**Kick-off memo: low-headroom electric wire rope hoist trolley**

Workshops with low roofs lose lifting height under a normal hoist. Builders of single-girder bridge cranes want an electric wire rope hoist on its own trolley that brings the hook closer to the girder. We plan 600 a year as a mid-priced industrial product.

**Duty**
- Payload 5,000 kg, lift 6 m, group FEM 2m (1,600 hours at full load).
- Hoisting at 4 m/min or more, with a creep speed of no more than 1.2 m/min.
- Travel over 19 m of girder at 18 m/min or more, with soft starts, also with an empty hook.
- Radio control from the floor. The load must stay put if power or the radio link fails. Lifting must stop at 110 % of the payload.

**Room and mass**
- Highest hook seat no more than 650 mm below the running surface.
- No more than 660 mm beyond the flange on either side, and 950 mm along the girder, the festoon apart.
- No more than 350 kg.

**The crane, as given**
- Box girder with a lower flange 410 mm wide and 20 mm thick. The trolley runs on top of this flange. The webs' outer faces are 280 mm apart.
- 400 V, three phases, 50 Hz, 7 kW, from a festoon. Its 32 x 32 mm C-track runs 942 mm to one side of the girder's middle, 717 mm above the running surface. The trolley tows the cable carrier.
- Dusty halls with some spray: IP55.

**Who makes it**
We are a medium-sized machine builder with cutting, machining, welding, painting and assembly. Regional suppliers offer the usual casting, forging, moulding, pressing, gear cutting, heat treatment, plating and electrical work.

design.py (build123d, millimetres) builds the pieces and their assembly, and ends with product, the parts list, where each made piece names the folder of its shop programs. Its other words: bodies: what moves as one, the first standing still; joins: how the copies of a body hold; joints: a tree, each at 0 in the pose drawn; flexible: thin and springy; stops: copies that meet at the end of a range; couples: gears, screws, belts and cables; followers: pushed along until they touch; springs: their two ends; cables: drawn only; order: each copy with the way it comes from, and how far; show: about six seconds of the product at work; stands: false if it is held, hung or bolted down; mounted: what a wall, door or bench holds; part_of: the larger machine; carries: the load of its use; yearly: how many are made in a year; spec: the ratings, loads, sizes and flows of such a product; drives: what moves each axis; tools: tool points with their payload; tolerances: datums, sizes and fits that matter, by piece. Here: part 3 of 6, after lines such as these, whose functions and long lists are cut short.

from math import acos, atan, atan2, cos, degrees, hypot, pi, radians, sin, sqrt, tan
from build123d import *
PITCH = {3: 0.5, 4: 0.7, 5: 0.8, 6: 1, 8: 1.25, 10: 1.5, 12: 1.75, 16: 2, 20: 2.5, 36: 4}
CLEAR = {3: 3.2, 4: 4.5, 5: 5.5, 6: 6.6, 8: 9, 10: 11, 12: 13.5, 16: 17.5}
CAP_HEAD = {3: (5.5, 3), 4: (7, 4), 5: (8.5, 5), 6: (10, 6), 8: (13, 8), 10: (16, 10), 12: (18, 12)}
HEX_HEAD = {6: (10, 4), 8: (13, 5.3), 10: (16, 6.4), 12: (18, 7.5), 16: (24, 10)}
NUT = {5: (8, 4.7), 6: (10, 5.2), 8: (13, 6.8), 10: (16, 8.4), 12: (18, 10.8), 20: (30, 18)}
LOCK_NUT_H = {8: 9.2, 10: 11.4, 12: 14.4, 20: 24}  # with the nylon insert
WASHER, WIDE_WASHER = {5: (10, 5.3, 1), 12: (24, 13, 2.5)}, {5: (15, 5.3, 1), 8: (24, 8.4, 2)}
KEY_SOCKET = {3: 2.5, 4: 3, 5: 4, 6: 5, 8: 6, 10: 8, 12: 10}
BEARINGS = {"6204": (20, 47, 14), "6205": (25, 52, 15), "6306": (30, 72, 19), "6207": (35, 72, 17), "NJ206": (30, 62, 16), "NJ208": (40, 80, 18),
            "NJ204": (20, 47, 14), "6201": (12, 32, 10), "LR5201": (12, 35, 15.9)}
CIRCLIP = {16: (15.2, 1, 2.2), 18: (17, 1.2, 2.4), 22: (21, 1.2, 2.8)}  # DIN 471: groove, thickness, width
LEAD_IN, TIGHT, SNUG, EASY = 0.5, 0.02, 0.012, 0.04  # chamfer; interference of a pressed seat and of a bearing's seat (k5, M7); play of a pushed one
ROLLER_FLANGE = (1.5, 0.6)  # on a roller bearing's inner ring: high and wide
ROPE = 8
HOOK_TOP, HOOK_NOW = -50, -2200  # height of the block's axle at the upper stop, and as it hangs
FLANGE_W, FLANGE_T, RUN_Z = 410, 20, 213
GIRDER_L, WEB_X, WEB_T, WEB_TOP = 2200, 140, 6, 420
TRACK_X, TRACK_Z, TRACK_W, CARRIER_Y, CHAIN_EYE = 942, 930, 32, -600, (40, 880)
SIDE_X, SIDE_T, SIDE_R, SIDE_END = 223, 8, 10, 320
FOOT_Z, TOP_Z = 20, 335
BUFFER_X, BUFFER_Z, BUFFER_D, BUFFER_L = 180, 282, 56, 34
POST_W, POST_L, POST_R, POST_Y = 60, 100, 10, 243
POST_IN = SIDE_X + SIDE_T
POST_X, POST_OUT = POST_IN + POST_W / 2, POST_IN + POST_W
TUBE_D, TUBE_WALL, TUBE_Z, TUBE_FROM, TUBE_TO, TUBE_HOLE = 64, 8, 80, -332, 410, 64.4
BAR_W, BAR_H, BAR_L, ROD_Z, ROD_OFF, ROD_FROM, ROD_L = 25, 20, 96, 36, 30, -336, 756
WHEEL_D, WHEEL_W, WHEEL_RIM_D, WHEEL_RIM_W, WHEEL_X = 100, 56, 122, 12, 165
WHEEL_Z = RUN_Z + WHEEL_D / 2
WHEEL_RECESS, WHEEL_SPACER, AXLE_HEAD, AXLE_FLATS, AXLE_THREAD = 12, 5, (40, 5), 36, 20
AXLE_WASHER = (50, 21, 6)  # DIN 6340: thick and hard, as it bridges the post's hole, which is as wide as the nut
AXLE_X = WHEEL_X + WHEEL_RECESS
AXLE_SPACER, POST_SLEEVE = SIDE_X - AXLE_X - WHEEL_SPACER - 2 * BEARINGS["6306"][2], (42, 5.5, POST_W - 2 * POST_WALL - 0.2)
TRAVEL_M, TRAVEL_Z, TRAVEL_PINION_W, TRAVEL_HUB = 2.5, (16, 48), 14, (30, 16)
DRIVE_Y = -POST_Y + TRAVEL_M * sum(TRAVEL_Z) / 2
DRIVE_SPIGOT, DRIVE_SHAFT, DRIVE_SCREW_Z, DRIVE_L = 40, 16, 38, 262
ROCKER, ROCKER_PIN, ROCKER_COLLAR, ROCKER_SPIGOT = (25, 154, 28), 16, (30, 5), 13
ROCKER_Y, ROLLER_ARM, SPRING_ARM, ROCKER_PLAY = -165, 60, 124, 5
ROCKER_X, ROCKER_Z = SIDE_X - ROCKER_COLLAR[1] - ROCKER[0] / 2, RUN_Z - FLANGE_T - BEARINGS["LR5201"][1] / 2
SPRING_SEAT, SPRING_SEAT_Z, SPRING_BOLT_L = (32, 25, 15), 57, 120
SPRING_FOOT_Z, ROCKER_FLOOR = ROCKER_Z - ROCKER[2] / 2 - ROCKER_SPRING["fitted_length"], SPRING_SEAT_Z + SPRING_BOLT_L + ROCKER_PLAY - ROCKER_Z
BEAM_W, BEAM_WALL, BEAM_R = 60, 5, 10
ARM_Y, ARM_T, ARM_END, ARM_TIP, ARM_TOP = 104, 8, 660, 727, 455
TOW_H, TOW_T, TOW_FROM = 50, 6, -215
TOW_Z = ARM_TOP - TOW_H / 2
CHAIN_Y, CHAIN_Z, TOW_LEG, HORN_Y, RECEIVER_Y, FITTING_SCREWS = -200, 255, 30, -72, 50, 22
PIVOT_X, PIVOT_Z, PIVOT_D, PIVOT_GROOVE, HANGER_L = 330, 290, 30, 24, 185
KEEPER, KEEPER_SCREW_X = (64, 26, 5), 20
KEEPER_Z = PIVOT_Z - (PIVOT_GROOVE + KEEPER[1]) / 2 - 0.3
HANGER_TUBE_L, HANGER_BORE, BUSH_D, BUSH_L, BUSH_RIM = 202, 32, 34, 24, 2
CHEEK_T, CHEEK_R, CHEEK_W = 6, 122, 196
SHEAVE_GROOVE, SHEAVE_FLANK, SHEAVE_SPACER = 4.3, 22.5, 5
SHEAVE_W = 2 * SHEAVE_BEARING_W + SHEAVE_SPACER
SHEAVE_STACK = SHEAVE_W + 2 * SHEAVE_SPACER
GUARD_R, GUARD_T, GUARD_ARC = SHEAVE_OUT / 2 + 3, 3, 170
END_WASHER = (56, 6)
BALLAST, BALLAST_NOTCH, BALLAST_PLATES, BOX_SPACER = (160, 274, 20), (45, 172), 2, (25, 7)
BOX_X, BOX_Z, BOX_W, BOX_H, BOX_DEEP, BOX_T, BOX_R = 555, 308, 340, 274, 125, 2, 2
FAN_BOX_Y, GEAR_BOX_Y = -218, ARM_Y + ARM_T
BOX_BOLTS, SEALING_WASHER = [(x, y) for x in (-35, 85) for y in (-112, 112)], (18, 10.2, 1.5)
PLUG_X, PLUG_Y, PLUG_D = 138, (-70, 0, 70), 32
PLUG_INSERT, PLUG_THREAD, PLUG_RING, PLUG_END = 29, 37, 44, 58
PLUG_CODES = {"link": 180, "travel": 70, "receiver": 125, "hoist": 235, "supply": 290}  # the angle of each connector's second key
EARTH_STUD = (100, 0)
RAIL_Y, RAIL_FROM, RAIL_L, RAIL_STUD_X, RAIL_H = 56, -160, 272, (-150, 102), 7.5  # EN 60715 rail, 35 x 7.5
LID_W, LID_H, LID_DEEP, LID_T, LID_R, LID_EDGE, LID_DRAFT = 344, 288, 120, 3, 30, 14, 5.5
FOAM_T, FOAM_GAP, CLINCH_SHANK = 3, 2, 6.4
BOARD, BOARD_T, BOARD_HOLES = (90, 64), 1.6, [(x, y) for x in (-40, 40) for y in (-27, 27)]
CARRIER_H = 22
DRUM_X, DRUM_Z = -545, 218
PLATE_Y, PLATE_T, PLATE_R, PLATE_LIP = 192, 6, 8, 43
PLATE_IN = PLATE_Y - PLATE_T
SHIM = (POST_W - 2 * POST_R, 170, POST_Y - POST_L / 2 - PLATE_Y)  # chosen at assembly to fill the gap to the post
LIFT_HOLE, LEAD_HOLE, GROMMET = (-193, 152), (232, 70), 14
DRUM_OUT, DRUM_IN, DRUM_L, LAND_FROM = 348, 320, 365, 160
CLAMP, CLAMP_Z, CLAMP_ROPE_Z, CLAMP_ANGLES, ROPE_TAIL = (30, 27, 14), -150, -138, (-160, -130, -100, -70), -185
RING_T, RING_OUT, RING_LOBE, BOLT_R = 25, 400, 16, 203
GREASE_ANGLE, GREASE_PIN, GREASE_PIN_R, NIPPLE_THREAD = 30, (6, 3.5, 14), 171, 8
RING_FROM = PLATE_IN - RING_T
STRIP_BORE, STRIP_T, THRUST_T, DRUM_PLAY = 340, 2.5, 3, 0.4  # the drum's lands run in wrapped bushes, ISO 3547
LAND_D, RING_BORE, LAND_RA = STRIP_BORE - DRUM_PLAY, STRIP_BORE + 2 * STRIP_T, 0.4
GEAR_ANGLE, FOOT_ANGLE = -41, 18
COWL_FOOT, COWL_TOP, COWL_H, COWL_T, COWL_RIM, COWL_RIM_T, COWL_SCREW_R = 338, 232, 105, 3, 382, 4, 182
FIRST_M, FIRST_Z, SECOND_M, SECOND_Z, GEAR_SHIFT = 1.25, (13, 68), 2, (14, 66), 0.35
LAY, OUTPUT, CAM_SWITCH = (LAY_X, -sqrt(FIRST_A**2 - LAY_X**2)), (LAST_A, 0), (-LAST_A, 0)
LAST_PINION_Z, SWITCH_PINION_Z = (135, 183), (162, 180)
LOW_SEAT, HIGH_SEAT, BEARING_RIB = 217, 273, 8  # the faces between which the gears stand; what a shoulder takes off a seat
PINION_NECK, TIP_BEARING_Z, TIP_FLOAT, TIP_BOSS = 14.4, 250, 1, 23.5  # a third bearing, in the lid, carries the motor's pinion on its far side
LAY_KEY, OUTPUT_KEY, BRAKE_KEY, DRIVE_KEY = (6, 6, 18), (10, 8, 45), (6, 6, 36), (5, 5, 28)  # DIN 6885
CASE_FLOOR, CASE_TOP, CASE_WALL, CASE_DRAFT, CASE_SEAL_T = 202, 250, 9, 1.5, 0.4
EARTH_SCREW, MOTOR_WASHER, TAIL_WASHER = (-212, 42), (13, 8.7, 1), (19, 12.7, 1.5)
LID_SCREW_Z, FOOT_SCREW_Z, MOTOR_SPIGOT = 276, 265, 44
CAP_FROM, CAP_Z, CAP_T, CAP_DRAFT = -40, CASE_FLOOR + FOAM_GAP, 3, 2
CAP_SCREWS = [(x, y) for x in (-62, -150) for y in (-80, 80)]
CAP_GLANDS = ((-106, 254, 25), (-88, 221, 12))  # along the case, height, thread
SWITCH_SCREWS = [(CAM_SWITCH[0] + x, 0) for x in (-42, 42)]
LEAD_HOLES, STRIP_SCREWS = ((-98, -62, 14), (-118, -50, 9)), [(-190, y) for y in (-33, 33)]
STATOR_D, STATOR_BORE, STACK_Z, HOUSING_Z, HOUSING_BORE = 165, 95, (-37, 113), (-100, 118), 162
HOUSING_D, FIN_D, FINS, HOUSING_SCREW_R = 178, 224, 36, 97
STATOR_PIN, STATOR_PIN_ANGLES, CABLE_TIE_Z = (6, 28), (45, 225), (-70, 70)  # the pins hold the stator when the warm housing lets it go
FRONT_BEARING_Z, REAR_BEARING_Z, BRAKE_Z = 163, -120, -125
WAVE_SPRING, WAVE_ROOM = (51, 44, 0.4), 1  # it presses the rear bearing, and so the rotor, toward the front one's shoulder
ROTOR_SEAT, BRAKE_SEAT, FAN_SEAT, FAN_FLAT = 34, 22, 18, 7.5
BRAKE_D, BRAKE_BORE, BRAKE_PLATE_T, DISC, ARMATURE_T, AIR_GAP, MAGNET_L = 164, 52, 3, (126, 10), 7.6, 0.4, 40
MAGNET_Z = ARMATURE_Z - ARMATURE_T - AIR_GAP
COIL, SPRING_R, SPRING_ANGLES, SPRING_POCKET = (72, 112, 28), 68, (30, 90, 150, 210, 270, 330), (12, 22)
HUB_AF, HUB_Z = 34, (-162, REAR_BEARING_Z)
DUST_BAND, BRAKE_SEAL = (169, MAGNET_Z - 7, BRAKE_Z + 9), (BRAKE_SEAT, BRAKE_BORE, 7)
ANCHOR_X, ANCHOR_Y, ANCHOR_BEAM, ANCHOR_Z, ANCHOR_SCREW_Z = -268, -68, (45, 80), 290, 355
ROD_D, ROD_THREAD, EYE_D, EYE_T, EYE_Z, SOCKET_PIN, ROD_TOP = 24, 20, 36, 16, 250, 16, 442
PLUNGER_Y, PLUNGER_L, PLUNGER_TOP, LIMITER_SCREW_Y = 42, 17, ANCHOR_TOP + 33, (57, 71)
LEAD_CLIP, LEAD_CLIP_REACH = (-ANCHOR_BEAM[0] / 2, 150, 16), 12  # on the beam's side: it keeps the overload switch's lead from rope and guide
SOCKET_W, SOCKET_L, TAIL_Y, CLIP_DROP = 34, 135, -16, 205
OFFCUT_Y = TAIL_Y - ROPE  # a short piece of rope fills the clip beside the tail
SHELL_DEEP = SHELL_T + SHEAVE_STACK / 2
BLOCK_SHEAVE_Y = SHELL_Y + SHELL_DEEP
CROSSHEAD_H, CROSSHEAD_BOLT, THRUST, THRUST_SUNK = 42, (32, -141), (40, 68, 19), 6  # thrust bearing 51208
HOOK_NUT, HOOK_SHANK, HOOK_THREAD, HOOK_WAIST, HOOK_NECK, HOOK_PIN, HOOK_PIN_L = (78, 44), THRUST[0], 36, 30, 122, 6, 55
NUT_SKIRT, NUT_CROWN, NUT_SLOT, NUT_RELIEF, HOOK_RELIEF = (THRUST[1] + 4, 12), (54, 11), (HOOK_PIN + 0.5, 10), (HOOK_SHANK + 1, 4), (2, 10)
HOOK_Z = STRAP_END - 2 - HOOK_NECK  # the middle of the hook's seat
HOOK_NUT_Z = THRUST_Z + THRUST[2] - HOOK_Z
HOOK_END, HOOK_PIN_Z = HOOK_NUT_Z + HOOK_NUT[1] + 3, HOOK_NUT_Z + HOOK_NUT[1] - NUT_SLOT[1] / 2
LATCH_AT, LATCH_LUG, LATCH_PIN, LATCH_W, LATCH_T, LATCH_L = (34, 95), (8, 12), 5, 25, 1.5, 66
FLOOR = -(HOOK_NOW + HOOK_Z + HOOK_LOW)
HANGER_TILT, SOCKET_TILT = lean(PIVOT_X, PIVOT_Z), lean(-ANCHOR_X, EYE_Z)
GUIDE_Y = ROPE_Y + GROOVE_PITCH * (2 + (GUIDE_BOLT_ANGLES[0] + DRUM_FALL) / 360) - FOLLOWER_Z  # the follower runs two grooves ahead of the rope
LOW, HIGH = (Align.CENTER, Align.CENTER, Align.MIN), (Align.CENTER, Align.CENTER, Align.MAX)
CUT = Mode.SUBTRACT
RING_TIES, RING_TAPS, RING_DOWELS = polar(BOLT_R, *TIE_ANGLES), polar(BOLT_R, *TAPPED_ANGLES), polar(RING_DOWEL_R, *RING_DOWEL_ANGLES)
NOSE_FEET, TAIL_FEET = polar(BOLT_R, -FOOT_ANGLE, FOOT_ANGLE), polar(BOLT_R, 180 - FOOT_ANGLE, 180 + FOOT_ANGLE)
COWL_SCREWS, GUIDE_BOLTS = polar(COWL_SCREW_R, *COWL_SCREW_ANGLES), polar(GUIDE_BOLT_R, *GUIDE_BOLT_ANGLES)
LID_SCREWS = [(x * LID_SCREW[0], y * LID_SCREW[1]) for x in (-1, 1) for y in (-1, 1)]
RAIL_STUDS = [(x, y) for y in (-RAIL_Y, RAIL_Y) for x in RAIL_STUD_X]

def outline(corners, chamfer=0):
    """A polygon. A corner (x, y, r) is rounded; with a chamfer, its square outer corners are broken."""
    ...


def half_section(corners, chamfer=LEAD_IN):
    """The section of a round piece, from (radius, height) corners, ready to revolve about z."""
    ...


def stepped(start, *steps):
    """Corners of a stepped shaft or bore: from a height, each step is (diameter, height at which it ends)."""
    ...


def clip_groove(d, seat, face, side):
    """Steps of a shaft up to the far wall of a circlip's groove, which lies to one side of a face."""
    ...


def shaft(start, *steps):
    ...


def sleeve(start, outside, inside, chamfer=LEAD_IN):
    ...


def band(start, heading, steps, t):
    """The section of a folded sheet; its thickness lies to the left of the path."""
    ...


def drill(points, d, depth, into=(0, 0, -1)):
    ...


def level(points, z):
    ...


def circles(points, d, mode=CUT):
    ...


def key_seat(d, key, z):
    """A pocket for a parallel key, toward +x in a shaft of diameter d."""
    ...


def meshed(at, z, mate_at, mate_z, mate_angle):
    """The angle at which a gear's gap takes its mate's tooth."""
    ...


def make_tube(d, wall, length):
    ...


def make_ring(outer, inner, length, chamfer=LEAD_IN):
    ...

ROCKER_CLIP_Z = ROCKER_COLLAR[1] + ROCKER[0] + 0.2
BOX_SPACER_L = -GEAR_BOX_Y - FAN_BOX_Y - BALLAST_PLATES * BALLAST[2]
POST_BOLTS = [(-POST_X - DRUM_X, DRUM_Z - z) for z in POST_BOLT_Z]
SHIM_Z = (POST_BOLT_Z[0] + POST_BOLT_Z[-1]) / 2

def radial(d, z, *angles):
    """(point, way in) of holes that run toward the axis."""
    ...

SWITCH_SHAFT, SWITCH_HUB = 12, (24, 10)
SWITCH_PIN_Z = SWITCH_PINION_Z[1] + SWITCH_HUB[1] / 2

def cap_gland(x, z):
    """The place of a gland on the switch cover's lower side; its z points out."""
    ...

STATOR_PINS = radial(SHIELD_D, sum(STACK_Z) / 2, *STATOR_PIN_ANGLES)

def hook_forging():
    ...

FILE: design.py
def hook_shank():
    """The thrust bearing sits on the plain shank, under the thread's relief."""
    return [(HOOK_SHANK - EASY, HOOK_NUT_Z + HOOK_RELIEF[0]), (HOOK_WAIST, HOOK_NUT_Z + HOOK_RELIEF[1]), (HOOK_THREAD, HOOK_END)]


def make_hook():
    with BuildPart() as hook:
        add(hook_forging())
        with Locations((0, 0, HOOK_NECK)):
            Cylinder(30, HOOK_END, align=LOW, mode=CUT)
        revolve(half_section([(0, HOOK_NECK), (hook_shank()[0][0] / 2, HOOK_NECK, 0), *stepped(HOOK_NECK, *hook_shank())[1:], (0, HOOK_END)], 1), Axis.Z)
        drill([(LATCH_AT[0], LATCH_W, LATCH_AT[1])], LATCH_PIN, 2 * LATCH_W, (0, -1, 0))
        drill([(0, HOOK_SHANK, HOOK_PIN_Z)], HOOK_PIN, 2 * HOOK_SHANK, (0, -1, 0))
    return hook.part


NUT_SLOT_ANGLES = (30, 90, 150)


def hook_nut_section():
    d, high = HOOK_NUT
    return sleeve(-NUT_SKIRT[1], [(d, high - NUT_CROWN[1]), (NUT_CROWN[0], high)], [(NUT_SKIRT[0], 0), NUT_RELIEF, (HOOK_THREAD - PITCH[HOOK_THREAD], high)])


def make_hook_nut():
    """A castle nut: the pin finds a slot at every sixth of a turn. Its skirt covers the thrust bearing."""
    with BuildPart() as nut:
        revolve(hook_nut_section(), Axis.Z)
        drill([(0, 0, HOOK_NUT[1])], HOOK_THREAD, HOOK_NUT[1])
        with BuildSketch(Plane.XY.offset(HOOK_NUT[1])):
            for angle in NUT_SLOT_ANGLES:
                Rectangle(HOOK_NUT[0], NUT_SLOT[0], rotation=angle)
        extrude(amount=-NUT_SLOT[1], mode=CUT)
    return nut.part


LATCH_BACK = LATCH_LUG[0] + 2.5


def make_latch():
    """A channel that hangs from its pin along -z; its web faces the hook's mouth."""
    half, bend = LATCH_W / 2 + LATCH_T, 2 * LATCH_T
    with BuildPart() as latch:
        with BuildSketch(Plane.XY.offset(-LATCH_L)):
            add(band((-7, -half), 0, [7 + LATCH_BACK - bend, (90, LATCH_T), 2 * (half - bend), (90, LATCH_T), 7 + LATCH_BACK - bend], LATCH_T))
        extrude(amount=LATCH_L + 7)
        with BuildSketch(Plane.XZ):
            add(outline([(-8, 8), (-1, 8), (-7, 2), (-7, -6), (2, -LATCH_L), (-8, -LATCH_L)]))
            circles([(0, 0)], LATCH_PIN + 0.2, Mode.ADD)
        extrude(amount=half, both=True, mode=CUT)
    return latch.part


# ---- Bought parts, to their sizes
def hexagon(across, start, length, mode=Mode.ADD):
    with BuildSketch(Plane.XY.offset(start)) as section:
        RegularPolygon(across / 2, 6, major_radius=False)
    extrude(section.sketch, length, mode=mode)


def shank(d, length):
    return [(0, -length), (d / 2 - 0.6, -length), (d / 2, 0.6 - length), (d / 2, 0)]


def make_cap_screw(d, length):
    across, high = CAP_HEAD[d]
    with BuildPart() as screw:
        revolve(half_section([*shank(d, length), (across / 2, 0), (across / 2, high * 0.9), (across * 0.45, high), (0, high)], 0), Axis.Z)
        hexagon(KEY_SOCKET[d], high * 0.45, high, CUT)
    return screw.part


def make_button_screw(d, length):
    across, high = {5: (9.5, 2.75), 6: (10.5, 3.3)}[d]
    with BuildPart() as screw:
        revolve(half_section([*shank(d, length), (across / 2, 0), (across / 2, high * 0.15), (across * 0.45, high * 0.4), (across * 0.22, high), (0, high)], 0), Axis.Z)
        hexagon(d - 2, high * 0.4, high, CUT)
    return screw.part


def make_hex_bolt(d, length):
    with BuildPart() as bolt:
        revolve(half_section([*shank(d, length), (0, 0)], 0), Axis.Z)
        hexagon(HEX_HEAD[d][0], 0, HEX_HEAD[d][1])
    return bolt.part


def make_set_screw(d, length):
    with BuildPart() as screw:
        revolve(half_section([*shank(d, length), (0, 0)], 0), Axis.Z)
        hexagon(d / 2, -d / 2, d, CUT)
    return screw.part


def make_nut(d, size=None):
    across, high = size or NUT[d]
    with BuildPart() as nut:
        hexagon(across, 0, high)
        drill([(0, 0, high)], d, high)
    return nut.part


def make_lock_nut(d):
    across, high = NUT[d]
    with BuildPart() as nut:
        hexagon(across, 0, high)
        with Locations((0, 0, high)):
            Cone(0.47 * across, 0.4 * across, LOCK_NUT_H[d] - high, align=LOW)
        drill([(0, 0, LOCK_NUT_H[d])], d, LOCK_NUT_H[d])
    return nut.part


def make_bonded_washer(outer, inner, t):
    """A steel ring with a rubber bead in its bore; the bead is drawn free."""
    bead, proud = inner / 2 + 1, t / 8
    with BuildPart() as washer:
        revolve(half_section([(inner / 2, -proud), (bead, -proud), (bead, 0), (outer / 2, 0), (outer / 2, t), (bead, t), (bead, t + proud), (inner / 2, t + proud)], 0), Axis.Z)
    return washer.part


def make_pin(d, length, start=0):
    with BuildPart() as pin:
        revolve(shaft(start, (d, start + length)), Axis.Z)
    return pin.part


def make_key(key):
    """Parallel key, DIN 6885 A; it stands on the floor of its seat and lies along z."""
    with BuildPart() as piece:
        with BuildSketch(Plane((0, 0, 0), x_dir=(0, 0, 1), z_dir=(1, 0, 0))):
            SlotOverall(key[2], key[0])
        extrude(amount=key[1])
    return piece.part


def make_circlip(d):
    """DIN 471, as it sits in its groove."""
    groove, t, wide = CIRCLIP[d]
    with BuildPart() as clip:
        with BuildSketch():
            Circle(groove / 2 + wide)
            Circle(groove / 2, mode=CUT)
            with Locations((-groove / 2, 0)):
                Rectangle(groove / 2, 3, mode=CUT)
        extrude(amount=t)
    return clip.part


def raceway(kind, play=0):
    """Corners along the inner ring's outside. A ball bearing's has a groove, by which the rings hold each other."""
    d, outer, w = BEARINGS[kind]
    r, a, b = (d + 0.32 * (outer - d)) / 2 + play, 0.3 * w + play, 0.7 * w - play
    return [] if kind.startswith("NJ") else [(r, a, 0), (r - 0.8, a, 0), (r - 0.8, b, 0), (r, b, 0)]


def make_inner_ring(kind, flanged=False):
    """A roller bearing's flange keeps an outer ring that slides in its seat."""
    d, outer, w = BEARINGS[kind]
    r = (d + 0.32 * (outer - d)) / 2
    foot = [(r + ROLLER_FLANGE[0], 0, 0), (r + ROLLER_FLANGE[0], ROLLER_FLANGE[1], 0), (r, ROLLER_FLANGE[1], 0)] if flanged else [(r, 0)]
    with BuildPart() as ring:
        revolve(half_section([(d / 2, 0), *foot, *raceway(kind), (r, w), (d / 2, w)], 0.3), Axis.Z)
    return ring.part


def make_outer_ring(kind):
    """With its balls or rollers and its seals, which stand back from its faces."""
    d, outer, w = BEARINGS[kind]
    low, high = (d + 0.32 * (outer - d)) / 2 + 0.1, (outer - 0.3 * (outer - d)) / 2
    with BuildPart() as ring:
        revolve(half_section([(low, 0.7, 0), (high, 0.7, 0), (high, 0, 0), (outer / 2, 0), (outer / 2, w), (high, w, 0), (high, w - 0.7, 0), (low, w - 0.7, 0), *raceway(kind, 0.1)[::-1]], 0.3), Axis.Z)
    return ring.part


def make_thrust_washer(upper):
    """One half of thrust bearing 51208; the lower one carries the balls."""
    d, outer, high = THRUST
    return make_ring(outer - 1, d, 5) if upper else make_ring(outer, d + 2, high - 5)


def make_lip_seal(size):
    d, outer, w = size
    with BuildPart() as seal:
        revolve(half_section([(d / 2, 0), (outer / 2, 0), (outer / 2, w), (outer / 2 - 1.5, w), (outer / 2 - 1.5, 2), (d / 2 + 2, 2), (d / 2 + 2, w - 1), (d / 2, w - 1)], 0), Axis.Z)
    return seal.part


def make_bearing_strip():
    """A wrapped bush as wide as its ring: steel back, sintered bronze, PTFE lining. The grease pin stands in its hole.
    Its butt joint, shut by the press fit, lies beside that hole and out of the load; it isn't drawn"""
    with BuildPart() as strip:
        add(make_ring(RING_BORE + 4 * TIGHT, STRIP_BORE, RING_T))
        for at, way in radial(RING_BORE + 1, RING_T / 2, GREASE_ANGLE):
            drill([at], GREASE_PIN[0] + 1, 2 * STRIP_T, way)
    return strip.part


def make_wave_spring():
    outer, inner, t = WAVE_SPRING
    with BuildPart() as spring:
        for angle in range(0, 346, 15):
            with BuildSketch(Plane.XZ.rotated((0, 0, angle))):
                with Locations(((outer + inner) / 4, WAVE_ROOM / 2 + (WAVE_ROOM + 0.2 - t) / 2 * cos(radians(4 * angle)))):
                    Rectangle((outer - inner) / 2, t)
        loft()
    return spring.part


def make_dust_band():
    """Its lips, 158 across when free, are stretched over the shield's boss and the magnet; between them it stands clear of the armature."""
    outer, low, high = DUST_BAND
    with BuildPart() as cover:
        revolve(sleeve(low, [(outer, high)], [(BRAKE_D - 0.4, MAGNET_Z - 1), (BRAKE_D + 1.6, BRAKE_Z + 1), (BRAKE_D - 0.4, high)], 0), Axis.Z)
    return cover.part


def make_grease_nipple():
    with BuildPart() as nipple:
        revolve(half_section([*shank(8, 5.5), (4, 3), (2.4, 3.5), (2.4, 6), (3.25, 7.5), (2.2, 10), (0, 10)], 0), Axis.Z)
        hexagon(9, 0, 3)
    return nipple.part


def make_o_ring():
    with BuildPart() as ring:
        Torus(21, 1)
    return ring.part


def make_flanged_bush():
    with BuildPart() as bush:
        revolve(sleeve(-BUSH_L, [(BUSH_D + TIGHT, 0), (42, BUSH_RIM)], [(PIVOT_D, BUSH_RIM)], 0.3), Axis.Z)
    return bush.part


def make_buffer():
    with BuildPart() as buffer:
        revolve(half_section([*shank(10, 22), (BUFFER_D / 2, 0), (BUFFER_D / 2 - 1, BUFFER_L, 8), (0, BUFFER_L)], 0), Axis.Z)
    return buffer.part


def make_rivet():
    grip = LATCH_W + 2 * LATCH_T
    with BuildPart() as rivet:
        revolve(half_section([(0, -grip - 3), (2.6, -grip - 2.2), (4.35, -grip), (2.5, -grip), (2.5, 0), (4.35, 0), (2.6, 2.2), (0, 3)], 0), Axis.Z)
    return rivet.part


LATCH_WIRE, LATCH_COIL = 1, (6.5, 5.6)  # the coil's mean diameter and length
SPRING_Y, SPRING_LEGS = (LATCH_LUG[1] + LATCH_W) / 4, ((LATCH_BACK - LATCH_T - 0.4, -24), (-20.7, -8))  # the tips, from the latch's pin


def make_latch_spring():
    """One lies on each side of the lug. With the latch open their wire bears 1,350 MPa."""
    mean, length = LATCH_COIL
    with BuildPart() as spring:
        with BuildSketch(Plane.XZ):
            for x, z in SPRING_LEGS:
                side = Vector(-z, x).normalized() * (mean / 2 if x > 0 else -mean / 2)
                add(band(tuple(side)[:2], degrees(atan2(z - side.Y, x - side.X)), [hypot(x - side.X, z - side.Y)], LATCH_WIRE).moved(Pos(-0.5 * (x > 0), 0.5 * (x < 0))))
        extrude(amount=1.8, both=True)
        Cylinder((mean + LATCH_WIRE) / 2, length, rotation=(90, 0, 0))
        Cylinder((mean - LATCH_WIRE) / 2, length, rotation=(90, 0, 0), mode=CUT)
    return spring.part


def make_girder():
    with BuildPart() as girder:
        with Locations((0, 0, RUN_Z)):
            Box(FLANGE_W, GIRDER_L, FLANGE_T, align=HIGH)
        with Locations(*[(s * (WEB_X - WEB_T / 2), 0, RUN_Z) for s in (-1, 1)]):
            Box(WEB_T, GIRDER_L, WEB_TOP - RUN_Z, align=LOW)
    return girder.part


def make_festoon_track():
    half, top = TRACK_W / 2, TRACK_Z + TRACK_W
    with BuildPart() as track:
        with BuildSketch(Plane.XZ):
            with Locations((TRACK_X, TRACK_Z + half)):
                Rectangle(TRACK_W, TRACK_W)
                Rectangle(TRACK_W - 4, TRACK_W - 4, mode=CUT)
            with Locations((TRACK_X, TRACK_Z)):
                Rectangle(10, 8, mode=CUT)
        extrude(amount=GIRDER_L / 2, both=True)
        for y in (half - GIRDER_L / 2, GIRDER_L / 2 - half):
            with BuildSketch(Plane.XZ.offset(y)):
                add(outline([(-half, RUN_Z), (half, RUN_Z), (half, top), (TRACK_X + 40, top), (TRACK_X + 40, top + TRACK_W), (-half, top + TRACK_W)]))
            extrude(amount=half, both=True)
    return track.part


SADDLE = (-5, 850)


def make_cable_carrier():
    with BuildPart() as carrier:
        with BuildSketch(Plane.YZ):
            add(outline([(-55, TRACK_Z + 22, 6), (55, TRACK_Z + 22, 6), (55, CHAIN_EYE[1] - 13, 6), (18, CHAIN_EYE[1] - 13), (18, SADDLE[1]), (-55, SADDLE[1], 6)]))
            circles([CHAIN_EYE], 6)
        extrude(amount=3, both=True)
        with Locations(*[(0, y, TRACK_Z + 15) for y in (-38, 38)]):
            Cylinder(4, 24, rotation=(0, 90, 0))
        with Locations(*[(x, y, TRACK_Z + 15) for x in (-9.5, 9.5) for y in (-38, 38)]):
            Cylinder(13, 7, rotation=(0, 90, 0))
        with Locations((0, SADDLE[0] - 10, SADDLE[1])):
            Box(60, 50, 24)
    return carrier.part


CHAIN_ENDS = [(ARM_TIP + TOW_T + 2, CHAIN_Y, CHAIN_Z), (TRACK_X + 5, CARRIER_Y + CHAIN_EYE[0], CHAIN_EYE[1])]
CHAIN_WAY = [(761, -234, 199), (795, -300, 170), (818, -370, 188), (832, -445, 284), (850, -495, 385), (885, -535, 560), (925, -552, 730)]


def make_tow_chain():
    first, last = (Vector(*p) + Vector(0, 0, 3.5) for p in CHAIN_ENDS)
    drop = Vector(0, 0, -26)
    path = Edge.make_spline([first + drop, *CHAIN_WAY, last + drop])
    count = 2 * round(path.length / 52) + 1
    joints = [first, *[path @ (k / count) for k in range(count + 1)], last]
    with BuildPart() as chain:
        links = []
        for k, (a, b) in enumerate(zip(joints, joints[1:])):
            along = (b - a).normalized()
            face = (Vector(1, 0, 0) - along * along.X).normalized()
            with BuildSketch(Plane((a + b) / 2, x_dir=along, z_dir=along.cross(face) if k % 2 else face), mode=Mode.PRIVATE) as link:
                SlotOverall((b - a).length + 7.4, 15)
                SlotOverall((b - a).length - 0.6, 7, mode=CUT)
            links.append(extrude(link.sketch, 2, both=True, mode=Mode.PRIVATE))
        add(links)
    return chain.part


DRIVE_RISE, DRIVE_D, DRIVE_LEAD = 22, 96, (234, 82)  # the motor's axis over the output's; where its cable goes in


def make_travel_gearmotor():
    """Mounting face at z = 0, body toward +z, y up: reducer, ribbed motor, brake and terminal box."""
    with BuildPart() as motor:
        with BuildSketch():
            RectangleRounded(54, 2 * DRIVE_SCREW_Z + 20, 10)
        extrude(amount=64)
        with Locations((0, 0, 0)):
            Cylinder((DRIVE_SPIGOT - 0.3) / 2, SIDE_T, align=HIGH)
        with BuildSketch(Plane.XY.offset(64)):
            with Locations((0, DRIVE_RISE / 2 - 4)):
                SlotOverall(DRIVE_D + DRIVE_RISE, DRIVE_D, rotation=90)
        extrude(amount=48)
        with BuildSketch(Plane.XY.offset(112)):
            with Locations((0, DRIVE_RISE)):
                Circle(DRIVE_D / 2 - 7)
                for k in range(8):
                    Rectangle(DRIVE_D - 1, 3, rotation=22.5 * k)
        extrude(amount=98)
        with Locations((0, DRIVE_RISE, 210)):
            Cylinder(DRIVE_D / 2, DRIVE_L - 210, align=LOW)
        with Locations((0, DRIVE_LEAD[1] - 4, DRIVE_LEAD[0] - 12)):
            Box(64, 40, 72)
        drill([(0, 0, -SIDE_T)], DRIVE_SHAFT + 4.1, 60, (0, 0, 1))
        drill([(0, k * DRIVE_SCREW_Z, 0) for k in (-1, 1)], 8, 18, (0, 0, 1))
    return motor.part


TRAVEL_PINION_Z = -SIDE_T - 2 - TRAVEL_PINION_W
TRAVEL_HUB_Z = TRAVEL_PINION_Z - TRAVEL_HUB[1]
TRAVEL_KEY_Z = (TRAVEL_HUB_Z + TRAVEL_PINION_Z + TRAVEL_PINION_W) / 2


def make_travel_shaft():
    with BuildPart() as piece:
        revolve(shaft(TRAVEL_HUB_Z - 3, *clip_groove(DRIVE_SHAFT, DRIVE_SHAFT, TRAVEL_HUB_Z, -1), (DRIVE_SHAFT, -SIDE_T - 2), (DRIVE_SHAFT + 4, 60 - SIDE_T - 0.2)), Axis.Z)
        key_seat(DRIVE_SHAFT, DRIVE_KEY, TRAVEL_KEY_Z)
    return piece.part


WINDING = (104, 150, 44)


def make_stator():
    with BuildPart() as stator:
        outside = [(WINDING[1], STACK_Z[0]), (STATOR_D + 4 * TIGHT, STACK_Z[1]), (WINDING[1], STACK_Z[1] + WINDING[2])]
        revolve(sleeve(STACK_Z[0] - WINDING[2], outside, [(WINDING[0], STACK_Z[0]), (STATOR_BORE, STACK_Z[1]), (WINDING[0], STACK_Z[1] + WINDING[2])]), Axis.Z)
        for at, way in STATOR_PINS:
            drill([at], *STATOR_PIN, way)
    return stator.part


def make_cable_tie():
    with BuildPart() as tie:
        add(make_tube(FIN_D + 2.42, 1.2, 4.8))
        with Locations((FIN_D / 2 + 3.5, 0, 2.4)):
            Box(5, 8, 7)
    return tie.part


def make_rotor():
    with BuildPart() as rotor:
        outside = [(STATOR_BORE - 5, STACK_Z[0]), (STATOR_BORE - 0.8, STACK_Z[1]), (STATOR_BORE - 5, STACK_Z[1] + 14)]
        revolve(sleeve(STACK_Z[0] - 14, outside, [(60, STACK_Z[0]), (ROTOR_SEAT, STACK_Z[1]), (60, STACK_Z[1] + 14)]), Axis.Z)
    return rotor.part


def make_brake_disc():
    with BuildPart() as disc:
        Cylinder(DISC[0] / 2, DISC[1], align=LOW)
        hexagon(HUB_AF + 0.15, 0, DISC[1], CUT)
    return disc.part


def make_brake_coil():
    return make_ring(COIL[1] - 0.3, COIL[0] + 0.3, COIL[2] - 1)


def make_cam_switch():
    with BuildPart() as switch:
        Box(100, 40, 5, align=LOW)
        with BuildSketch():
            RectangleRounded(68, 64, 8)
        extrude(amount=76)
        Cylinder(12.4, CASE_FLOOR - PLATE_Y, align=HIGH)
        drill([(0, 0, PLATE_Y - CASE_FLOOR)], SWITCH_SHAFT + 0.1, 50, (0, 0, 1))
        drill([(x - CAM_SWITCH[0], y, 5) for x, y in SWITCH_SCREWS], CLEAR[5], 5)
    return switch.part


def make_cam_shaft():
    with BuildPart() as piece:
        revolve(shaft(SWITCH_PINION_Z[0], (SWITCH_SHAFT, PLATE_Y + 49.8)), Axis.Z)
        drill([(0, SWITCH_SHAFT, SWITCH_PIN_Z)], 4, 2 * SWITCH_SHAFT, (0, -1, 0))
    return piece.part


STRIP_POLES, POLE_PITCH, STRIP_H = 10, 5.2, 25


def make_terminal_strip():
    with BuildPart() as strip:
        Box(18, 78, 5, align=LOW)
        Box(28, STRIP_POLES * POLE_PITCH, STRIP_H, align=LOW)
        drill([(0, y, 5) for _, y in STRIP_SCREWS], CLEAR[5], 5)
        with Locations((0, 0, STRIP_H)):
            with GridLocations(14, POLE_PITCH, 2, STRIP_POLES):
                Cylinder(2, 3, align=HIGH, mode=CUT)
    return strip.part


def make_gland(d, bore):
    with BuildPart() as gland:
        hexagon(d + 4, 0, d / 5)
        revolve(sleeve(-10, [(d, 0), (d + 3, d + 5)], [(bore, d + 5)], 1), Axis.Z)
    return gland.part


def make_grommet(hole, lead, wall):
    with BuildPart() as grommet:
        revolve(sleeve(-1.5, [(hole + 3, 0), (hole, wall), (hole + 3, wall + 1.5)], [(lead, wall + 1.5)], 0.5), Axis.Z)
    return grommet.part


def make_lead_clip():
    with BuildPart() as clip:
        with BuildSketch(Plane.YZ):
            add(outline([(-6, 0), (LEAD_CLIP_REACH, 0), (LEAD_CLIP_REACH, 1.6), (-6, 1.6)]))
            circles([(LEAD_CLIP_REACH, 4)], 8, Mode.ADD)
            circles([(LEAD_CLIP_REACH, 4)], 6)
        extrude(amount=6, both=True)
        drill([(0, 0, 1.6)], CLEAR[5], 1.6)
    return clip.part


def make_screw_plug():
    with BuildPart() as plug:
        revolve(shaft(-8, (12, 0), (17, 4)), Axis.Z)
        hexagon(6, 0.5, 4, CUT)
    return plug.part


def plug_keys(code):
    """The key that every connector has, and the one that lets a plug into its own socket only."""
    return [Rot(0, 0, angle) * Pos(PLUG_INSERT / 2 - 0.5, 0, 6) for angle in (0, PLUG_CODES[code])]


def make_panel_socket(code="link"):
    with BuildPart() as socket:
        revolve(shaft(-12, (PLUG_D, 0), (PLUG_RING - 1, 4), (PLUG_THREAD, 18)), Axis.Z)
        drill([(0, 0, 18)], PLUG_INSERT, 12)
        with Locations(*plug_keys(code)):
            Box(3, 3, 12, align=LOW)
    return socket.part


def make_plug(code="link"):
    nose, bore, ring = PLUG_INSERT / 2 - 0.2, PLUG_THREAD / 2, PLUG_RING / 2
    with BuildPart() as plug:
        revolve(half_section([(bore, 5), (ring, 5), (ring, 24), (bore, 24), (bore, 44), (13, PLUG_END), (0, PLUG_END), (0, 7), (nose, 7), (nose, 18), (bore, 18)]), Axis.Z)
        with Locations(*plug_keys(code)):
            Box(3.6, 3.4, 12, align=LOW, mode=CUT)
    return plug.part


def make_din_rail():
    with BuildPart() as rail:
        with BuildSketch(Plane.YZ):
            half = [(13.5, 0), (13.5, RAIL_H - 1), (17.5, RAIL_H - 1), (17.5, RAIL_H), (12.5, RAIL_H), (12.5, 1)]
            add(outline(half + [(-y, z) for y, z in half[::-1]]))
        extrude(amount=RAIL_L)
        drill([(x - RAIL_FROM, 0, 1) for x in RAIL_STUD_X], CLEAR[5], 1)
    return rail.part


# Rail-mounted gear: width, height, depth, terminals a side
GEAR_SIZES = {"Terminal block": (42, 56, 46, 8), "Fuse holder": (54, 80, 66, 3), "Contactor": (45, 78, 84, 4), "Transformer": (88, 84, 92, 4),
              "Inverter": (140, 76, 128, 8), "Brake rectifier": (36, 72, 58, 3), "Power supply": (36, 88, 58, 3)}


def rail_clip(width):
    """Two claws that snap under the lips of the rail, whose top is z = 0."""
    with BuildSketch(Plane.YZ) as claws:
        for s in (-1, 1):
            add(outline([(s * y, z) for y, z in ((17.5, 0), (17.5, -1), (16.9, -1), (17.7, -3), (19, -3), (19, 0))]))
    extrude(claws.sketch, width / 2, both=True)

def make_rail_unit(kind):
    w, h, deep, count = GEAR_SIZES[kind]
    with BuildPart() as unit:
        Box(w, h, deep - 16, align=LOW)
        Box(w, h - 30, deep, align=LOW)
        rail_clip(min(w, 60))
        drill([(w * ((k + 0.5) / count - 0.5), s * (h / 2 - 7), deep - 16) for k in range(count) for s in (-1, 1)], 5, 4)
    return unit.part


def make_board_carrier():
    with BuildPart() as carrier:
        Box(BOARD[0] + 4, BOARD[1] + 4, CARRIER_H - 8, align=LOW)
        with Locations(*BOARD_HOLES):
            Cylinder(3.2, CARRIER_H, align=LOW)
        rail_clip(60)
        drill(level(BOARD_HOLES, CARRIER_H), 3, 8)
    return carrier.part


def make_clinch_nut():
    with BuildPart() as nut:
        revolve(sleeve(-0.9, [(CLINCH_SHANK, 0), (8.7, 2)], [(5, 2)], 0), Axis.Z)
    return nut.part


RECEIVER, HORN = (100, 44, 34), (70, 46)


def make_receiver():
    with BuildPart() as receiver:
        with BuildSketch():
            RectangleRounded(*RECEIVER[:2], 8)
        extrude(amount=RECEIVER[2], taper=3)
        with Locations((0, 0, RECEIVER[2])):
            Box(64, 22, 3, mode=CUT)
        drill([(k * FITTING_SCREWS, 0, 0) for k in (-1, 1)], 6, 12, (0, 0, 1))
    return receiver.part


def make_horn():
    with BuildPart() as horn:
        revolve(half_section([(0, 0), (HORN[0] / 2 - 4, 0), (HORN[0] / 2 - 4, 20), (HORN[0] / 2, HORN[1]), (HORN[0] / 2 - 3, HORN[1]), (8, 22), (0, 22)], 0), Axis.Z)
        drill([(k * FITTING_SCREWS, 0, 0) for k in (-1, 1)], 6, 12, (0, 0, 1))
    return horn.part


LIMITER_H = 27


def make_limiter_switch():
    with BuildPart() as switch:
        with Locations((0, PLUNGER_Y + 15, 0)):
            Box(24, 42, LIMITER_H, align=LOW)
        drill([(0, PLUNGER_Y, LIMITER_H)], 7.1, 15)
        drill([(0, y, LIMITER_H) for y in LIMITER_SCREW_Y], CLEAR[4], LIMITER_H)
    return switch.part


def make_wedge_socket():
    """EN 13411-6, for 8 mm rope. It hangs from its pin along -z; the loaded rope is in line with the pin."""
    half = SOCKET_W / 2
    with BuildPart() as socket:
        with BuildSketch(Plane.XZ):
            with Locations((0, -12)):
                SlotCenterToCenter(24, 36, rotation=90)
            circles([(0, 0)], SOCKET_PIN)
        extrude(amount=half, both=True)
        with Locations((0, 0, -25.5)):
            Box(50, EYE_T + 1, 60, align=LOW, mode=CUT)
        with BuildSketch(Plane.YZ):
            add(outline([(half, -26), (11, -60), (11, -SOCKET_L), (TAIL_Y - 11, -SOCKET_L), (-50, -62, 6), (-half, -26)]))
        extrude(amount=11, both=True)
        with BuildSketch(Plane.YZ):
            add(outline([(4.5, -44), (4.5, -SOCKET_L), (TAIL_Y - 4.5, -SOCKET_L), (-43, -64), (-50, -44)]))
        extrude(amount=5, both=True, mode=CUT)
    return socket.part


def make_wedge():
    with BuildPart() as wedge:
        with BuildSketch(Plane.YZ):
            add(outline([(-4.2, -56, 11), (-4.2, -SOCKET_L), (TAIL_Y + 4.2, -SOCKET_L), (-36, -56, 11)]))
        extrude(amount=5, both=True)
    return wedge.part


def make_rope_clip():
    """Grips the tail and an offcut beside it, and leaves the loaded rope free."""
    middle, length = (TAIL_Y + OFFCUT_Y) / 2, 28
    with BuildPart() as clip:
        with BuildSketch():
            with Locations((0, middle)):
                RectangleRounded(30, length, 6)
                SlotCenterToCenter(ROPE, ROPE, rotation=90, mode=CUT)
        extrude(amount=18)
        with Locations(*[(x, middle - length / 2, 9) for x in (-9, 9)]):
            Cylinder(6, 10, rotation=(90, 0, 0), align=LOW)
    return clip.part


# ---- Where each copy stands
TROLLEY = Pos(0, 0, FLOOR)
ALONG_X, ALONG_Y, FLIP = Rot(0, 90, 0), Rot(-90, 0, 0), Rot(180, 0, 0)
ACROSS, UPRIGHT = Plane.YZ.location, Plane.XZ.location
CONTROL, DRUM_SIDE = TROLLEY, TROLLEY * Rot(0, 0, 180)
CORNERS = [side * Pos(0, y, 0) for side in (CONTROL, DRUM_SIDE) for y in (-POST_Y, POST_Y)]
AXLES = [corner * Pos(0, 0, WHEEL_Z) * ALONG_X for corner in CORNERS]
DRIVE = TROLLEY * Pos(POST_IN, DRIVE_Y, WHEEL_Z) * ACROSS
DRIVE_TURNED = DRIVE * Rot(0, 0, meshed((DRIVE_Y, 0), TRAVEL_Z[0], (-POST_Y, 0), TRAVEL_Z[1], -90))
ROCKER_AXIS = TROLLEY * Pos(ROCKER_X, ROCKER_Y, ROCKER_Z)
ROLLER = ROCKER_AXIS * Pos(-ROCKER[0] / 2, -ROLLER_ARM, 0) * Rot(0, -90, 0)
ROCKER_STUD = TROLLEY * Pos(SIDE_X, ROCKER_Y, ROCKER_Z) * Rot(0, -90, 0)
SPRING_BOLT = TROLLEY * Pos(ROCKER_X, ROCKER_Y - SPRING_ARM, 0)
HANGER = TROLLEY * Pos(PIVOT_X, 0, PIVOT_Z) * Rot(0, HANGER_TILT, 0)
BLOCK = TROLLEY * Pos(0, 0, HOOK_NOW)
HOOK = BLOCK * Pos(0, 0, HOOK_Z)
LATCH = HOOK * Pos(LATCH_AT[0], 0, LATCH_AT[1])
SHEAVES = [HANGER * Pos(0, 0, -HANGER_L) * ACROSS, BLOCK * Pos(0, BLOCK_SHEAVE_Y, 0) * UPRIGHT * Rot(0, 180, 0), BLOCK * Pos(0, -BLOCK_SHEAVE_Y, 0) * UPRIGHT]
BOXES = [TROLLEY * Pos(BOX_X, FAN_BOX_Y, BOX_Z) * UPRIGHT, TROLLEY * Pos(BOX_X, GEAR_BOX_Y, BOX_Z) * ALONG_Y]
TOW = TROLLEY * Pos(ARM_TIP, 0, TOW_Z) * ACROSS
UNIT = TROLLEY * Pos(DRUM_X, 0, DRUM_Z) * ALONG_Y
GEAR = UNIT * Rot(0, 0, GEAR_ANGLE)
GUIDE = UNIT * Pos(0, 0, GUIDE_Y)
GUIDE_STUD = GUIDE * Pos(*GUIDE_BOLTS[0])
LAY_ANGLE = meshed(LAY, SECOND_Z[0], OUTPUT, SECOND_Z[1], 0)
OUTPUT_SHAFT, LAY_SHAFT = GEAR * Pos(*OUTPUT), GEAR * Pos(*LAY) * Rot(0, 0, LAY_ANGLE)
MOTOR_SHAFT = GEAR * Rot(0, 0, meshed((0, 0), FIRST_Z[0], LAY, FIRST_Z[1], LAY_ANGLE))
CAM_SHAFT = GEAR * Pos(*CAM_SWITCH) * Rot(0, 0, 180)
TAIL, CAP = GEAR * Pos(0, 0, CASE_FLOOR), GEAR * Pos(0, 0, CAP_Z)
ANCHOR = TROLLEY * Pos(ANCHOR_X, ANCHOR_Y, 0)
CLIP_SEAT = TROLLEY * Pos(ANCHOR_X, 0, ANCHOR_Z) * Pos(*LEAD_CLIP) * Rot(0, -90, 0)
SOCKET = ANCHOR * Pos(0, 0, EYE_Z) * Rot(0, -SOCKET_TILT, 0)
SOCKET_AXIS = ANCHOR * Pos(0, SOCKET_W / 2, EYE_Z) * UPRIGHT
CLAMPS = [GEAR * Rot(0, 0, a) * Location(Plane((DRUM_OUT / 2, 0, CLAMP_Z), x_dir=(0, 1, 0), z_dir=(1, 0, 0))) for a in CLAMP_ANGLES]
UP, DOWN, RIGHT, LEFT, BACK, FRONT = (0, 0, 1), (0, 0, -1), (1, 0, 0), (-1, 0, 0), (0, 1, 0), (0, -1, 0)


def facing(frame, points, out=UP):
    """Places of screws, nuts and pins whose z points out of the work."""
    return [frame * Location(Plane(p, z_dir=out)) for p in points]


def stacked(frames, *heights):
    return [frame * Pos(0, 0, z) for frame in frames for z in heights]


def railed(box, rail, *xs):
    return [BOXES[box] * Pos(x, (-RAIL_Y, RAIL_Y)[rail], BOX_T + RAIL_H) for x in xs]


def keyed(frame, d, key, z):
    return [frame * Pos(d / 2 - key[1] * 0.6, 0, z)]


def inboard(corner):
    return 1 if corner % 2 == 0 else -1


CARRIER = railed(1, 1, 44)[0]
RINGS = stacked([UNIT], -PLATE_IN, RING_FROM)
WHEEL_BEARINGS = stacked(AXLES, AXLE_X, AXLE_X + BEARINGS["6306"][2] + WHEEL_SPACER)
LID_FIXINGS = [p for box in BOXES for p in facing(box, level(LID_SCREWS, BOX_DEEP))]
COVER_FIXINGS, COWL_FIXINGS = facing(TAIL, level(CAP_SCREWS, 0)), facing(UNIT, level(COWL_SCREWS, -PLATE_Y - COWL_RIM_T), DOWN)
SOCKETS = [p for box in BOXES for p in facing(box, [(PLUG_X, y, 0) for y in PLUG_Y], DOWN)]
GLANDS = [CAP * cap_gland(x, z) for x, z, _ in CAP_GLANDS]
GLAND_WALL = CAP_T * cos(radians(CAP_DRAFT))
BEARING_PLACES = {
    "6306": WHEEL_BEARINGS,
    "6207": stacked(SHEAVES, -SHEAVE_W / 2, SHEAVE_SPACER / 2),
    "6205": stacked([MOTOR_SHAFT], FRONT_BEARING_Z, REAR_BEARING_Z),
    "6204": stacked([LAY_SHAFT], LOW_SEAT - BEARINGS["6204"][2]),
    "NJ204": stacked([LAY_SHAFT], HIGH_SEAT),
    "6201": stacked([MOTOR_SHAFT], TIP_BEARING_Z),
    "NJ208": stacked([OUTPUT_SHAFT], LOW_SEAT - BEARINGS["NJ208"][2]),
    "NJ206": stacked([OUTPUT_SHAFT], HIGH_SEAT),
    "LR5201": stacked([ROLLER], WASHER[12][2]),
}
PLACES = {
    "Girder": [TROLLEY], "Festoon track": [TROLLEY], "Cable carrier": [TROLLEY * Pos(TRACK_X, CARRIER_Y, 0)], "Tow chain": [TROLLEY],
    "Chain screw": facing(TROLLEY, [(x + 2, y, z) for x, y, z in CHAIN_ENDS], RIGHT),

    "Side plate": [side * Pos(SIDE_X, 0, 0) for side in (CONTROL, DRUM_SIDE)],
    "Post": [corner * Pos(POST_X, 0, 0) * Rot(0, 0, 180 * (k % 2 == 0)) for k, corner in enumerate(CORNERS)],
    "Cross beam": [TROLLEY * Pos(POST_X, 0, TOP_Z + BEAM_W / 2) * ALONG_Y],
    "Arm": [TROLLEY * Pos(0, y, 0) * UPRIGHT for y in (-ARM_Y, ARM_Y + ARM_T)],
    "Tow bar": [TOW],
    "Tie tube": [TROLLEY * Pos(TUBE_FROM, y, TUBE_Z) * ALONG_X for y in (-POST_Y, POST_Y)],
    "Tie rod": facing(TROLLEY, [(ROD_FROM + ROD_L, s * (POST_Y - ROD_OFF), ROD_Z) for s in (-1, 1)], RIGHT),
    "Clamp bar": [corner * Pos(POST_OUT + BAR_W / 2, 0, ROD_Z) for corner in CORNERS],
    "Tube set screw": [p for corner in CORNERS for p in facing(corner, [(POST_OUT + BAR_W / 2, 0, TUBE_Z - TUBE_D / 2 - 20)], DOWN)],
    "Clamp bolt": [p for k, corner in enumerate(CORNERS) for p in facing(corner, [(SIDE_X, -inboard(k) * ROD_OFF, ROD_Z)], LEFT)],
    "Gauge nut": [p for k, corner in enumerate(CORNERS) for p in facing(corner, [(SIDE_X, inboard(k) * ROD_OFF, ROD_Z)], LEFT)],
    "Clamp nut": [p for corner in CORNERS for p in facing(corner, [(POST_OUT + BAR_W, s * ROD_OFF, ROD_Z) for s in (-1, 1)], RIGHT)],
    "Drive wheel": stacked(AXLES[:1], WHEEL_X), "Wheel": stacked(AXLES[1:], WHEEL_X), "Axle": stacked(AXLES, AXLE_X),
    "Wheel spacer": stacked(WHEEL_BEARINGS[::2], BEARINGS["6306"][2]), "Axle spacer": stacked(AXLES, SIDE_X - AXLE_SPACER), "Post sleeve": stacked(AXLES, POST_X - POST_SLEEVE[2] / 2),
    "Axle washer": stacked(AXLES, POST_OUT), "Axle nut": stacked(AXLES, POST_OUT + AXLE_WASHER[2]),
    "Buffer": [p for side in (CONTROL, DRUM_SIDE) for s in (-1, 1) for p in facing(side, [(BUFFER_X, s * SIDE_END, BUFFER_Z)], (0, s, 0))],
    "Buffer nut": [p for side in (CONTROL, DRUM_SIDE) for s in (-1, 1) for p in facing(side, [(BUFFER_X, s * (SIDE_END - SIDE_T), BUFFER_Z)], (0, -s, 0))],
    "Travel gearmotor": [DRIVE], "Travel shaft": [DRIVE_TURNED], "Travel pinion": stacked([DRIVE_TURNED], TRAVEL_PINION_Z),
    "Travel key": keyed(DRIVE_TURNED, DRIVE_SHAFT, DRIVE_KEY, TRAVEL_KEY_Z),
    "Circlip 16": [DRIVE_TURNED * Pos(0, 0, TRAVEL_HUB_Z) * FLIP, SOCKET_AXIS * Pos(0, 0, SOCKET_W + 0.25), ROCKER_STUD * Pos(0, 0, ROCKER_CLIP_Z + 0.05)],
    "Gearmotor screw": facing(DRIVE, [(0, s * DRIVE_SCREW_Z, -SIDE_T) for s in (-1, 1)], DOWN),
    "Rocker pin": [ROCKER_STUD], "Rocker": [ROCKER_AXIS], "Roller screw": stacked([ROLLER], WASHER[12][2] + BEARINGS["LR5201"][2]),
    "Spring seat": stacked([SPRING_BOLT], SPRING_SEAT_Z), "Spring bolt": facing(SPRING_BOLT, [(0, 0, SPRING_SEAT_Z)], DOWN), "Rocker spring": stacked([SPRING_BOLT], SPRING_FOOT_Z),
    "Rocker washer": [ROLLER, SPRING_BOLT * Pos(0, 0, SPRING_FOOT_Z - WASHER[12][2])], "Spring nut": stacked([SPRING_BOLT], SPRING_FOOT_Z - WASHER[12][2] - NUT[12][1]),

    "Hanger tube": [HANGER * ALONG_Y * Pos(0, 0, -HANGER_TUBE_L / 2)],
    "Hanger cheek": stacked(SHEAVES[:1], -SHEAVE_STACK / 2 - CHEEK_T, SHEAVE_STACK / 2),
    "Sheave guard": stacked([SHEAVES[0] * Rot(0, 0, 90 - GUARD_ARC / 2)], -SHEAVE_STACK / 2),
    "Hanger bush": [p for s in (-1, 1) for p in facing(HANGER, [(0, s * HANGER_TUBE_L / 2, 0)], (0, s, 0))],
    "Pivot pin": [TROLLEY * Pos(PIVOT_X, 0, PIVOT_Z) * ALONG_Y],
    "Keeper": [TROLLEY * Pos(PIVOT_X, GEAR_BOX_Y, KEEPER_Z) * ALONG_Y],
    "Keeper screw": facing(TROLLEY, [(PIVOT_X + s * KEEPER_SCREW_X, GEAR_BOX_Y + KEEPER[2], KEEPER_Z) for s in (-1, 1)], BACK),
    "Sheave": SHEAVES, "Sheave spacer": stacked(SHEAVES, -SHEAVE_STACK / 2, -SHEAVE_SPACER / 2, SHEAVE_W / 2),
    "Sheave pin": stacked(SHEAVES[:1], -SHEAVE_STACK / 2 - CHEEK_T),
    "End washer": stacked(SHEAVES[:1], SHEAVE_STACK / 2 + CHEEK_T) + stacked(SHEAVES[1:], SHELL_DEEP),
    "End bolt": stacked(SHEAVES[:1], SHEAVE_STACK / 2 + CHEEK_T + END_WASHER[1]) + stacked(SHEAVES[1:], SHELL_DEEP + END_WASHER[1]),

    "Ballast": stacked(BOXES[:1], *[-BOX_SPACER_L - (k + 1) * BALLAST[2] for k in range(BALLAST_PLATES)]),
    "Box spacer": facing(BOXES[0], level(BOX_BOLTS, -BOX_SPACER_L)),
    "Sealing washer": [p for box in BOXES for p in facing(box, level(BOX_BOLTS, BOX_T))],
    "Ballast bolt": facing(BOXES[0], level(BOX_BOLTS, BOX_T + SEALING_WASHER[2])), "Box bolt": facing(BOXES[1], level(BOX_BOLTS, BOX_T + SEALING_WASHER[2])),
    "Box nut": facing(BOXES[0], level(BOX_BOLTS, FAN_BOX_Y + ARM_Y), DOWN) + facing(BOXES[1], level(BOX_BOLTS, -ARM_T), DOWN),
    "Enclosure": BOXES, "Enclosure rim": stacked(BOXES, BOX_DEEP - BOX_T), "Lid seal": stacked(BOXES, BOX_DEEP), "Lid": stacked(BOXES, BOX_DEEP + FOAM_GAP),
    "Distance washer": LID_FIXINGS + COVER_FIXINGS, "Wide washer": stacked(LID_FIXINGS, FOAM_GAP + LID_T) + COWL_FIXINGS, "Lid screw": stacked(LID_FIXINGS, FOAM_GAP + LID_T + WIDE_WASHER[5][2]),
    "Clinch nut": [p for box in BOXES for p in facing(box, level(LID_SCREWS, BOX_DEEP - BOX_T), DOWN)],
    "Rail": [box * Pos(RAIL_FROM, y, BOX_T) for box in BOXES for y in (-RAIL_Y, RAIL_Y)],
    "Rail stud": [p for box in BOXES for p in facing(box, level(RAIL_STUDS, 0))],
    "Rail nut": [p for box in BOXES for p in facing(box, level(RAIL_STUDS, BOX_T + 1))],
    "Earth stud": [box * Pos(*EARTH_STUD) for box in BOXES], "Earth nut": [box * Pos(*EARTH_STUD, BOX_T + WASHER[5][2]) for box in BOXES],
    "Earth washer": [*[box * Pos(*EARTH_STUD, BOX_T) for box in BOXES], TAIL * Pos(*EARTH_SCREW)],
    "Panel socket": SOCKETS[::3], "Plug": SOCKETS[::3],
    **{f"{name} {half}": [SOCKETS[k]] for name, k in (("Travel", 1), ("Receiver", 2), ("Hoist", 4), ("Supply", 5)) for half in ("socket", "plug")},
    "Lock nut M32": [p * Pos(0, 0, -BOX_T) * FLIP for p in SOCKETS], "Lock nut M25": [GLANDS[0] * Pos(0, 0, -GLAND_WALL) * FLIP],
    "Terminal block": railed(0, 0, 68) + railed(1, 0, 70), "Fuse holder": railed(0, 0, 5),
    "Contactor": railed(0, 0, -60) + railed(1, 0, -117, -70, -23, 24) + railed(1, 1, -76),
    "Transformer": railed(0, 1, -97), "Inverter": railed(0, 1, 22), "Brake rectifier": railed(1, 1, -120), "Power supply": railed(1, 1, -30),
    "Board carrier": [CARRIER], "Monitor board": stacked([CARRIER], CARRIER_H), "Board screw": facing(CARRIER, level(BOARD_HOLES, CARRIER_H + BOARD_T)),
    "Radio receiver": [TOW * Pos(RECEIVER_Y, 0, TOW_T)], "Horn": [TOW * Pos(HORN_Y, 0, TOW_T)],
    "Fitting screw": facing(TOW, [(y + s * FITTING_SCREWS, 0, 0) for y in (HORN_Y, RECEIVER_Y) for s in (-1, 1)], DOWN),

    "Fan end plate": stacked([UNIT], -PLATE_Y), "Gear end plate": stacked([UNIT], PLATE_Y), "Grommet": facing(UNIT, [(*LEAD_HOLE, PLATE_IN)]),
    "Bearing ring": RINGS, "Thrust ring": stacked([UNIT], -PLATE_IN, PLATE_IN - THRUST_T),
    "Bearing strip": RINGS,
    "Ring dowel": [p for s in (-1, 1) for p in facing(UNIT, level(RING_DOWELS, s * PLATE_Y), (0, 0, -s))],
    **{name: [p for ring in RINGS for at, way in radial(d, RING_T / 2, GREASE_ANGLE) for p in facing(ring, [at], -Vector(way))]
       for name, d in (("Grease pin", 2 * GREASE_PIN_R), ("Grease nipple", RING_OUT))},
    "Shim": stacked([UNIT * Pos(POST_BOLTS[0][0], DRUM_Z - SHIM_Z)], -PLATE_Y - SHIM[2], PLATE_Y),
    "Tie": facing(UNIT, level(RING_TIES, 0)),
    "Tie bolt": facing(UNIT, level(RING_TIES, -PLATE_Y), DOWN) + facing(UNIT, level(RING_TIES[1::2], PLATE_Y)),
    "Ring bolt": facing(UNIT, level(RING_TAPS, -PLATE_Y), DOWN) + facing(UNIT, level(RING_TAPS[2:], PLATE_Y)),
    "Nose tie screw": facing(GEAR, level(NOSE_FEET[:1], FOOT_SCREW_Z)), "Nose ring screw": facing(GEAR, level(NOSE_FEET[1:], FOOT_SCREW_Z)),
    "Tail washer": facing(TAIL, level(TAIL_FEET, 0)), "Tail tie bolt": facing(TAIL, level(TAIL_FEET[:1], TAIL_WASHER[2])), "Tail ring bolt": facing(TAIL, level(TAIL_FEET[1:], TAIL_WASHER[2])),
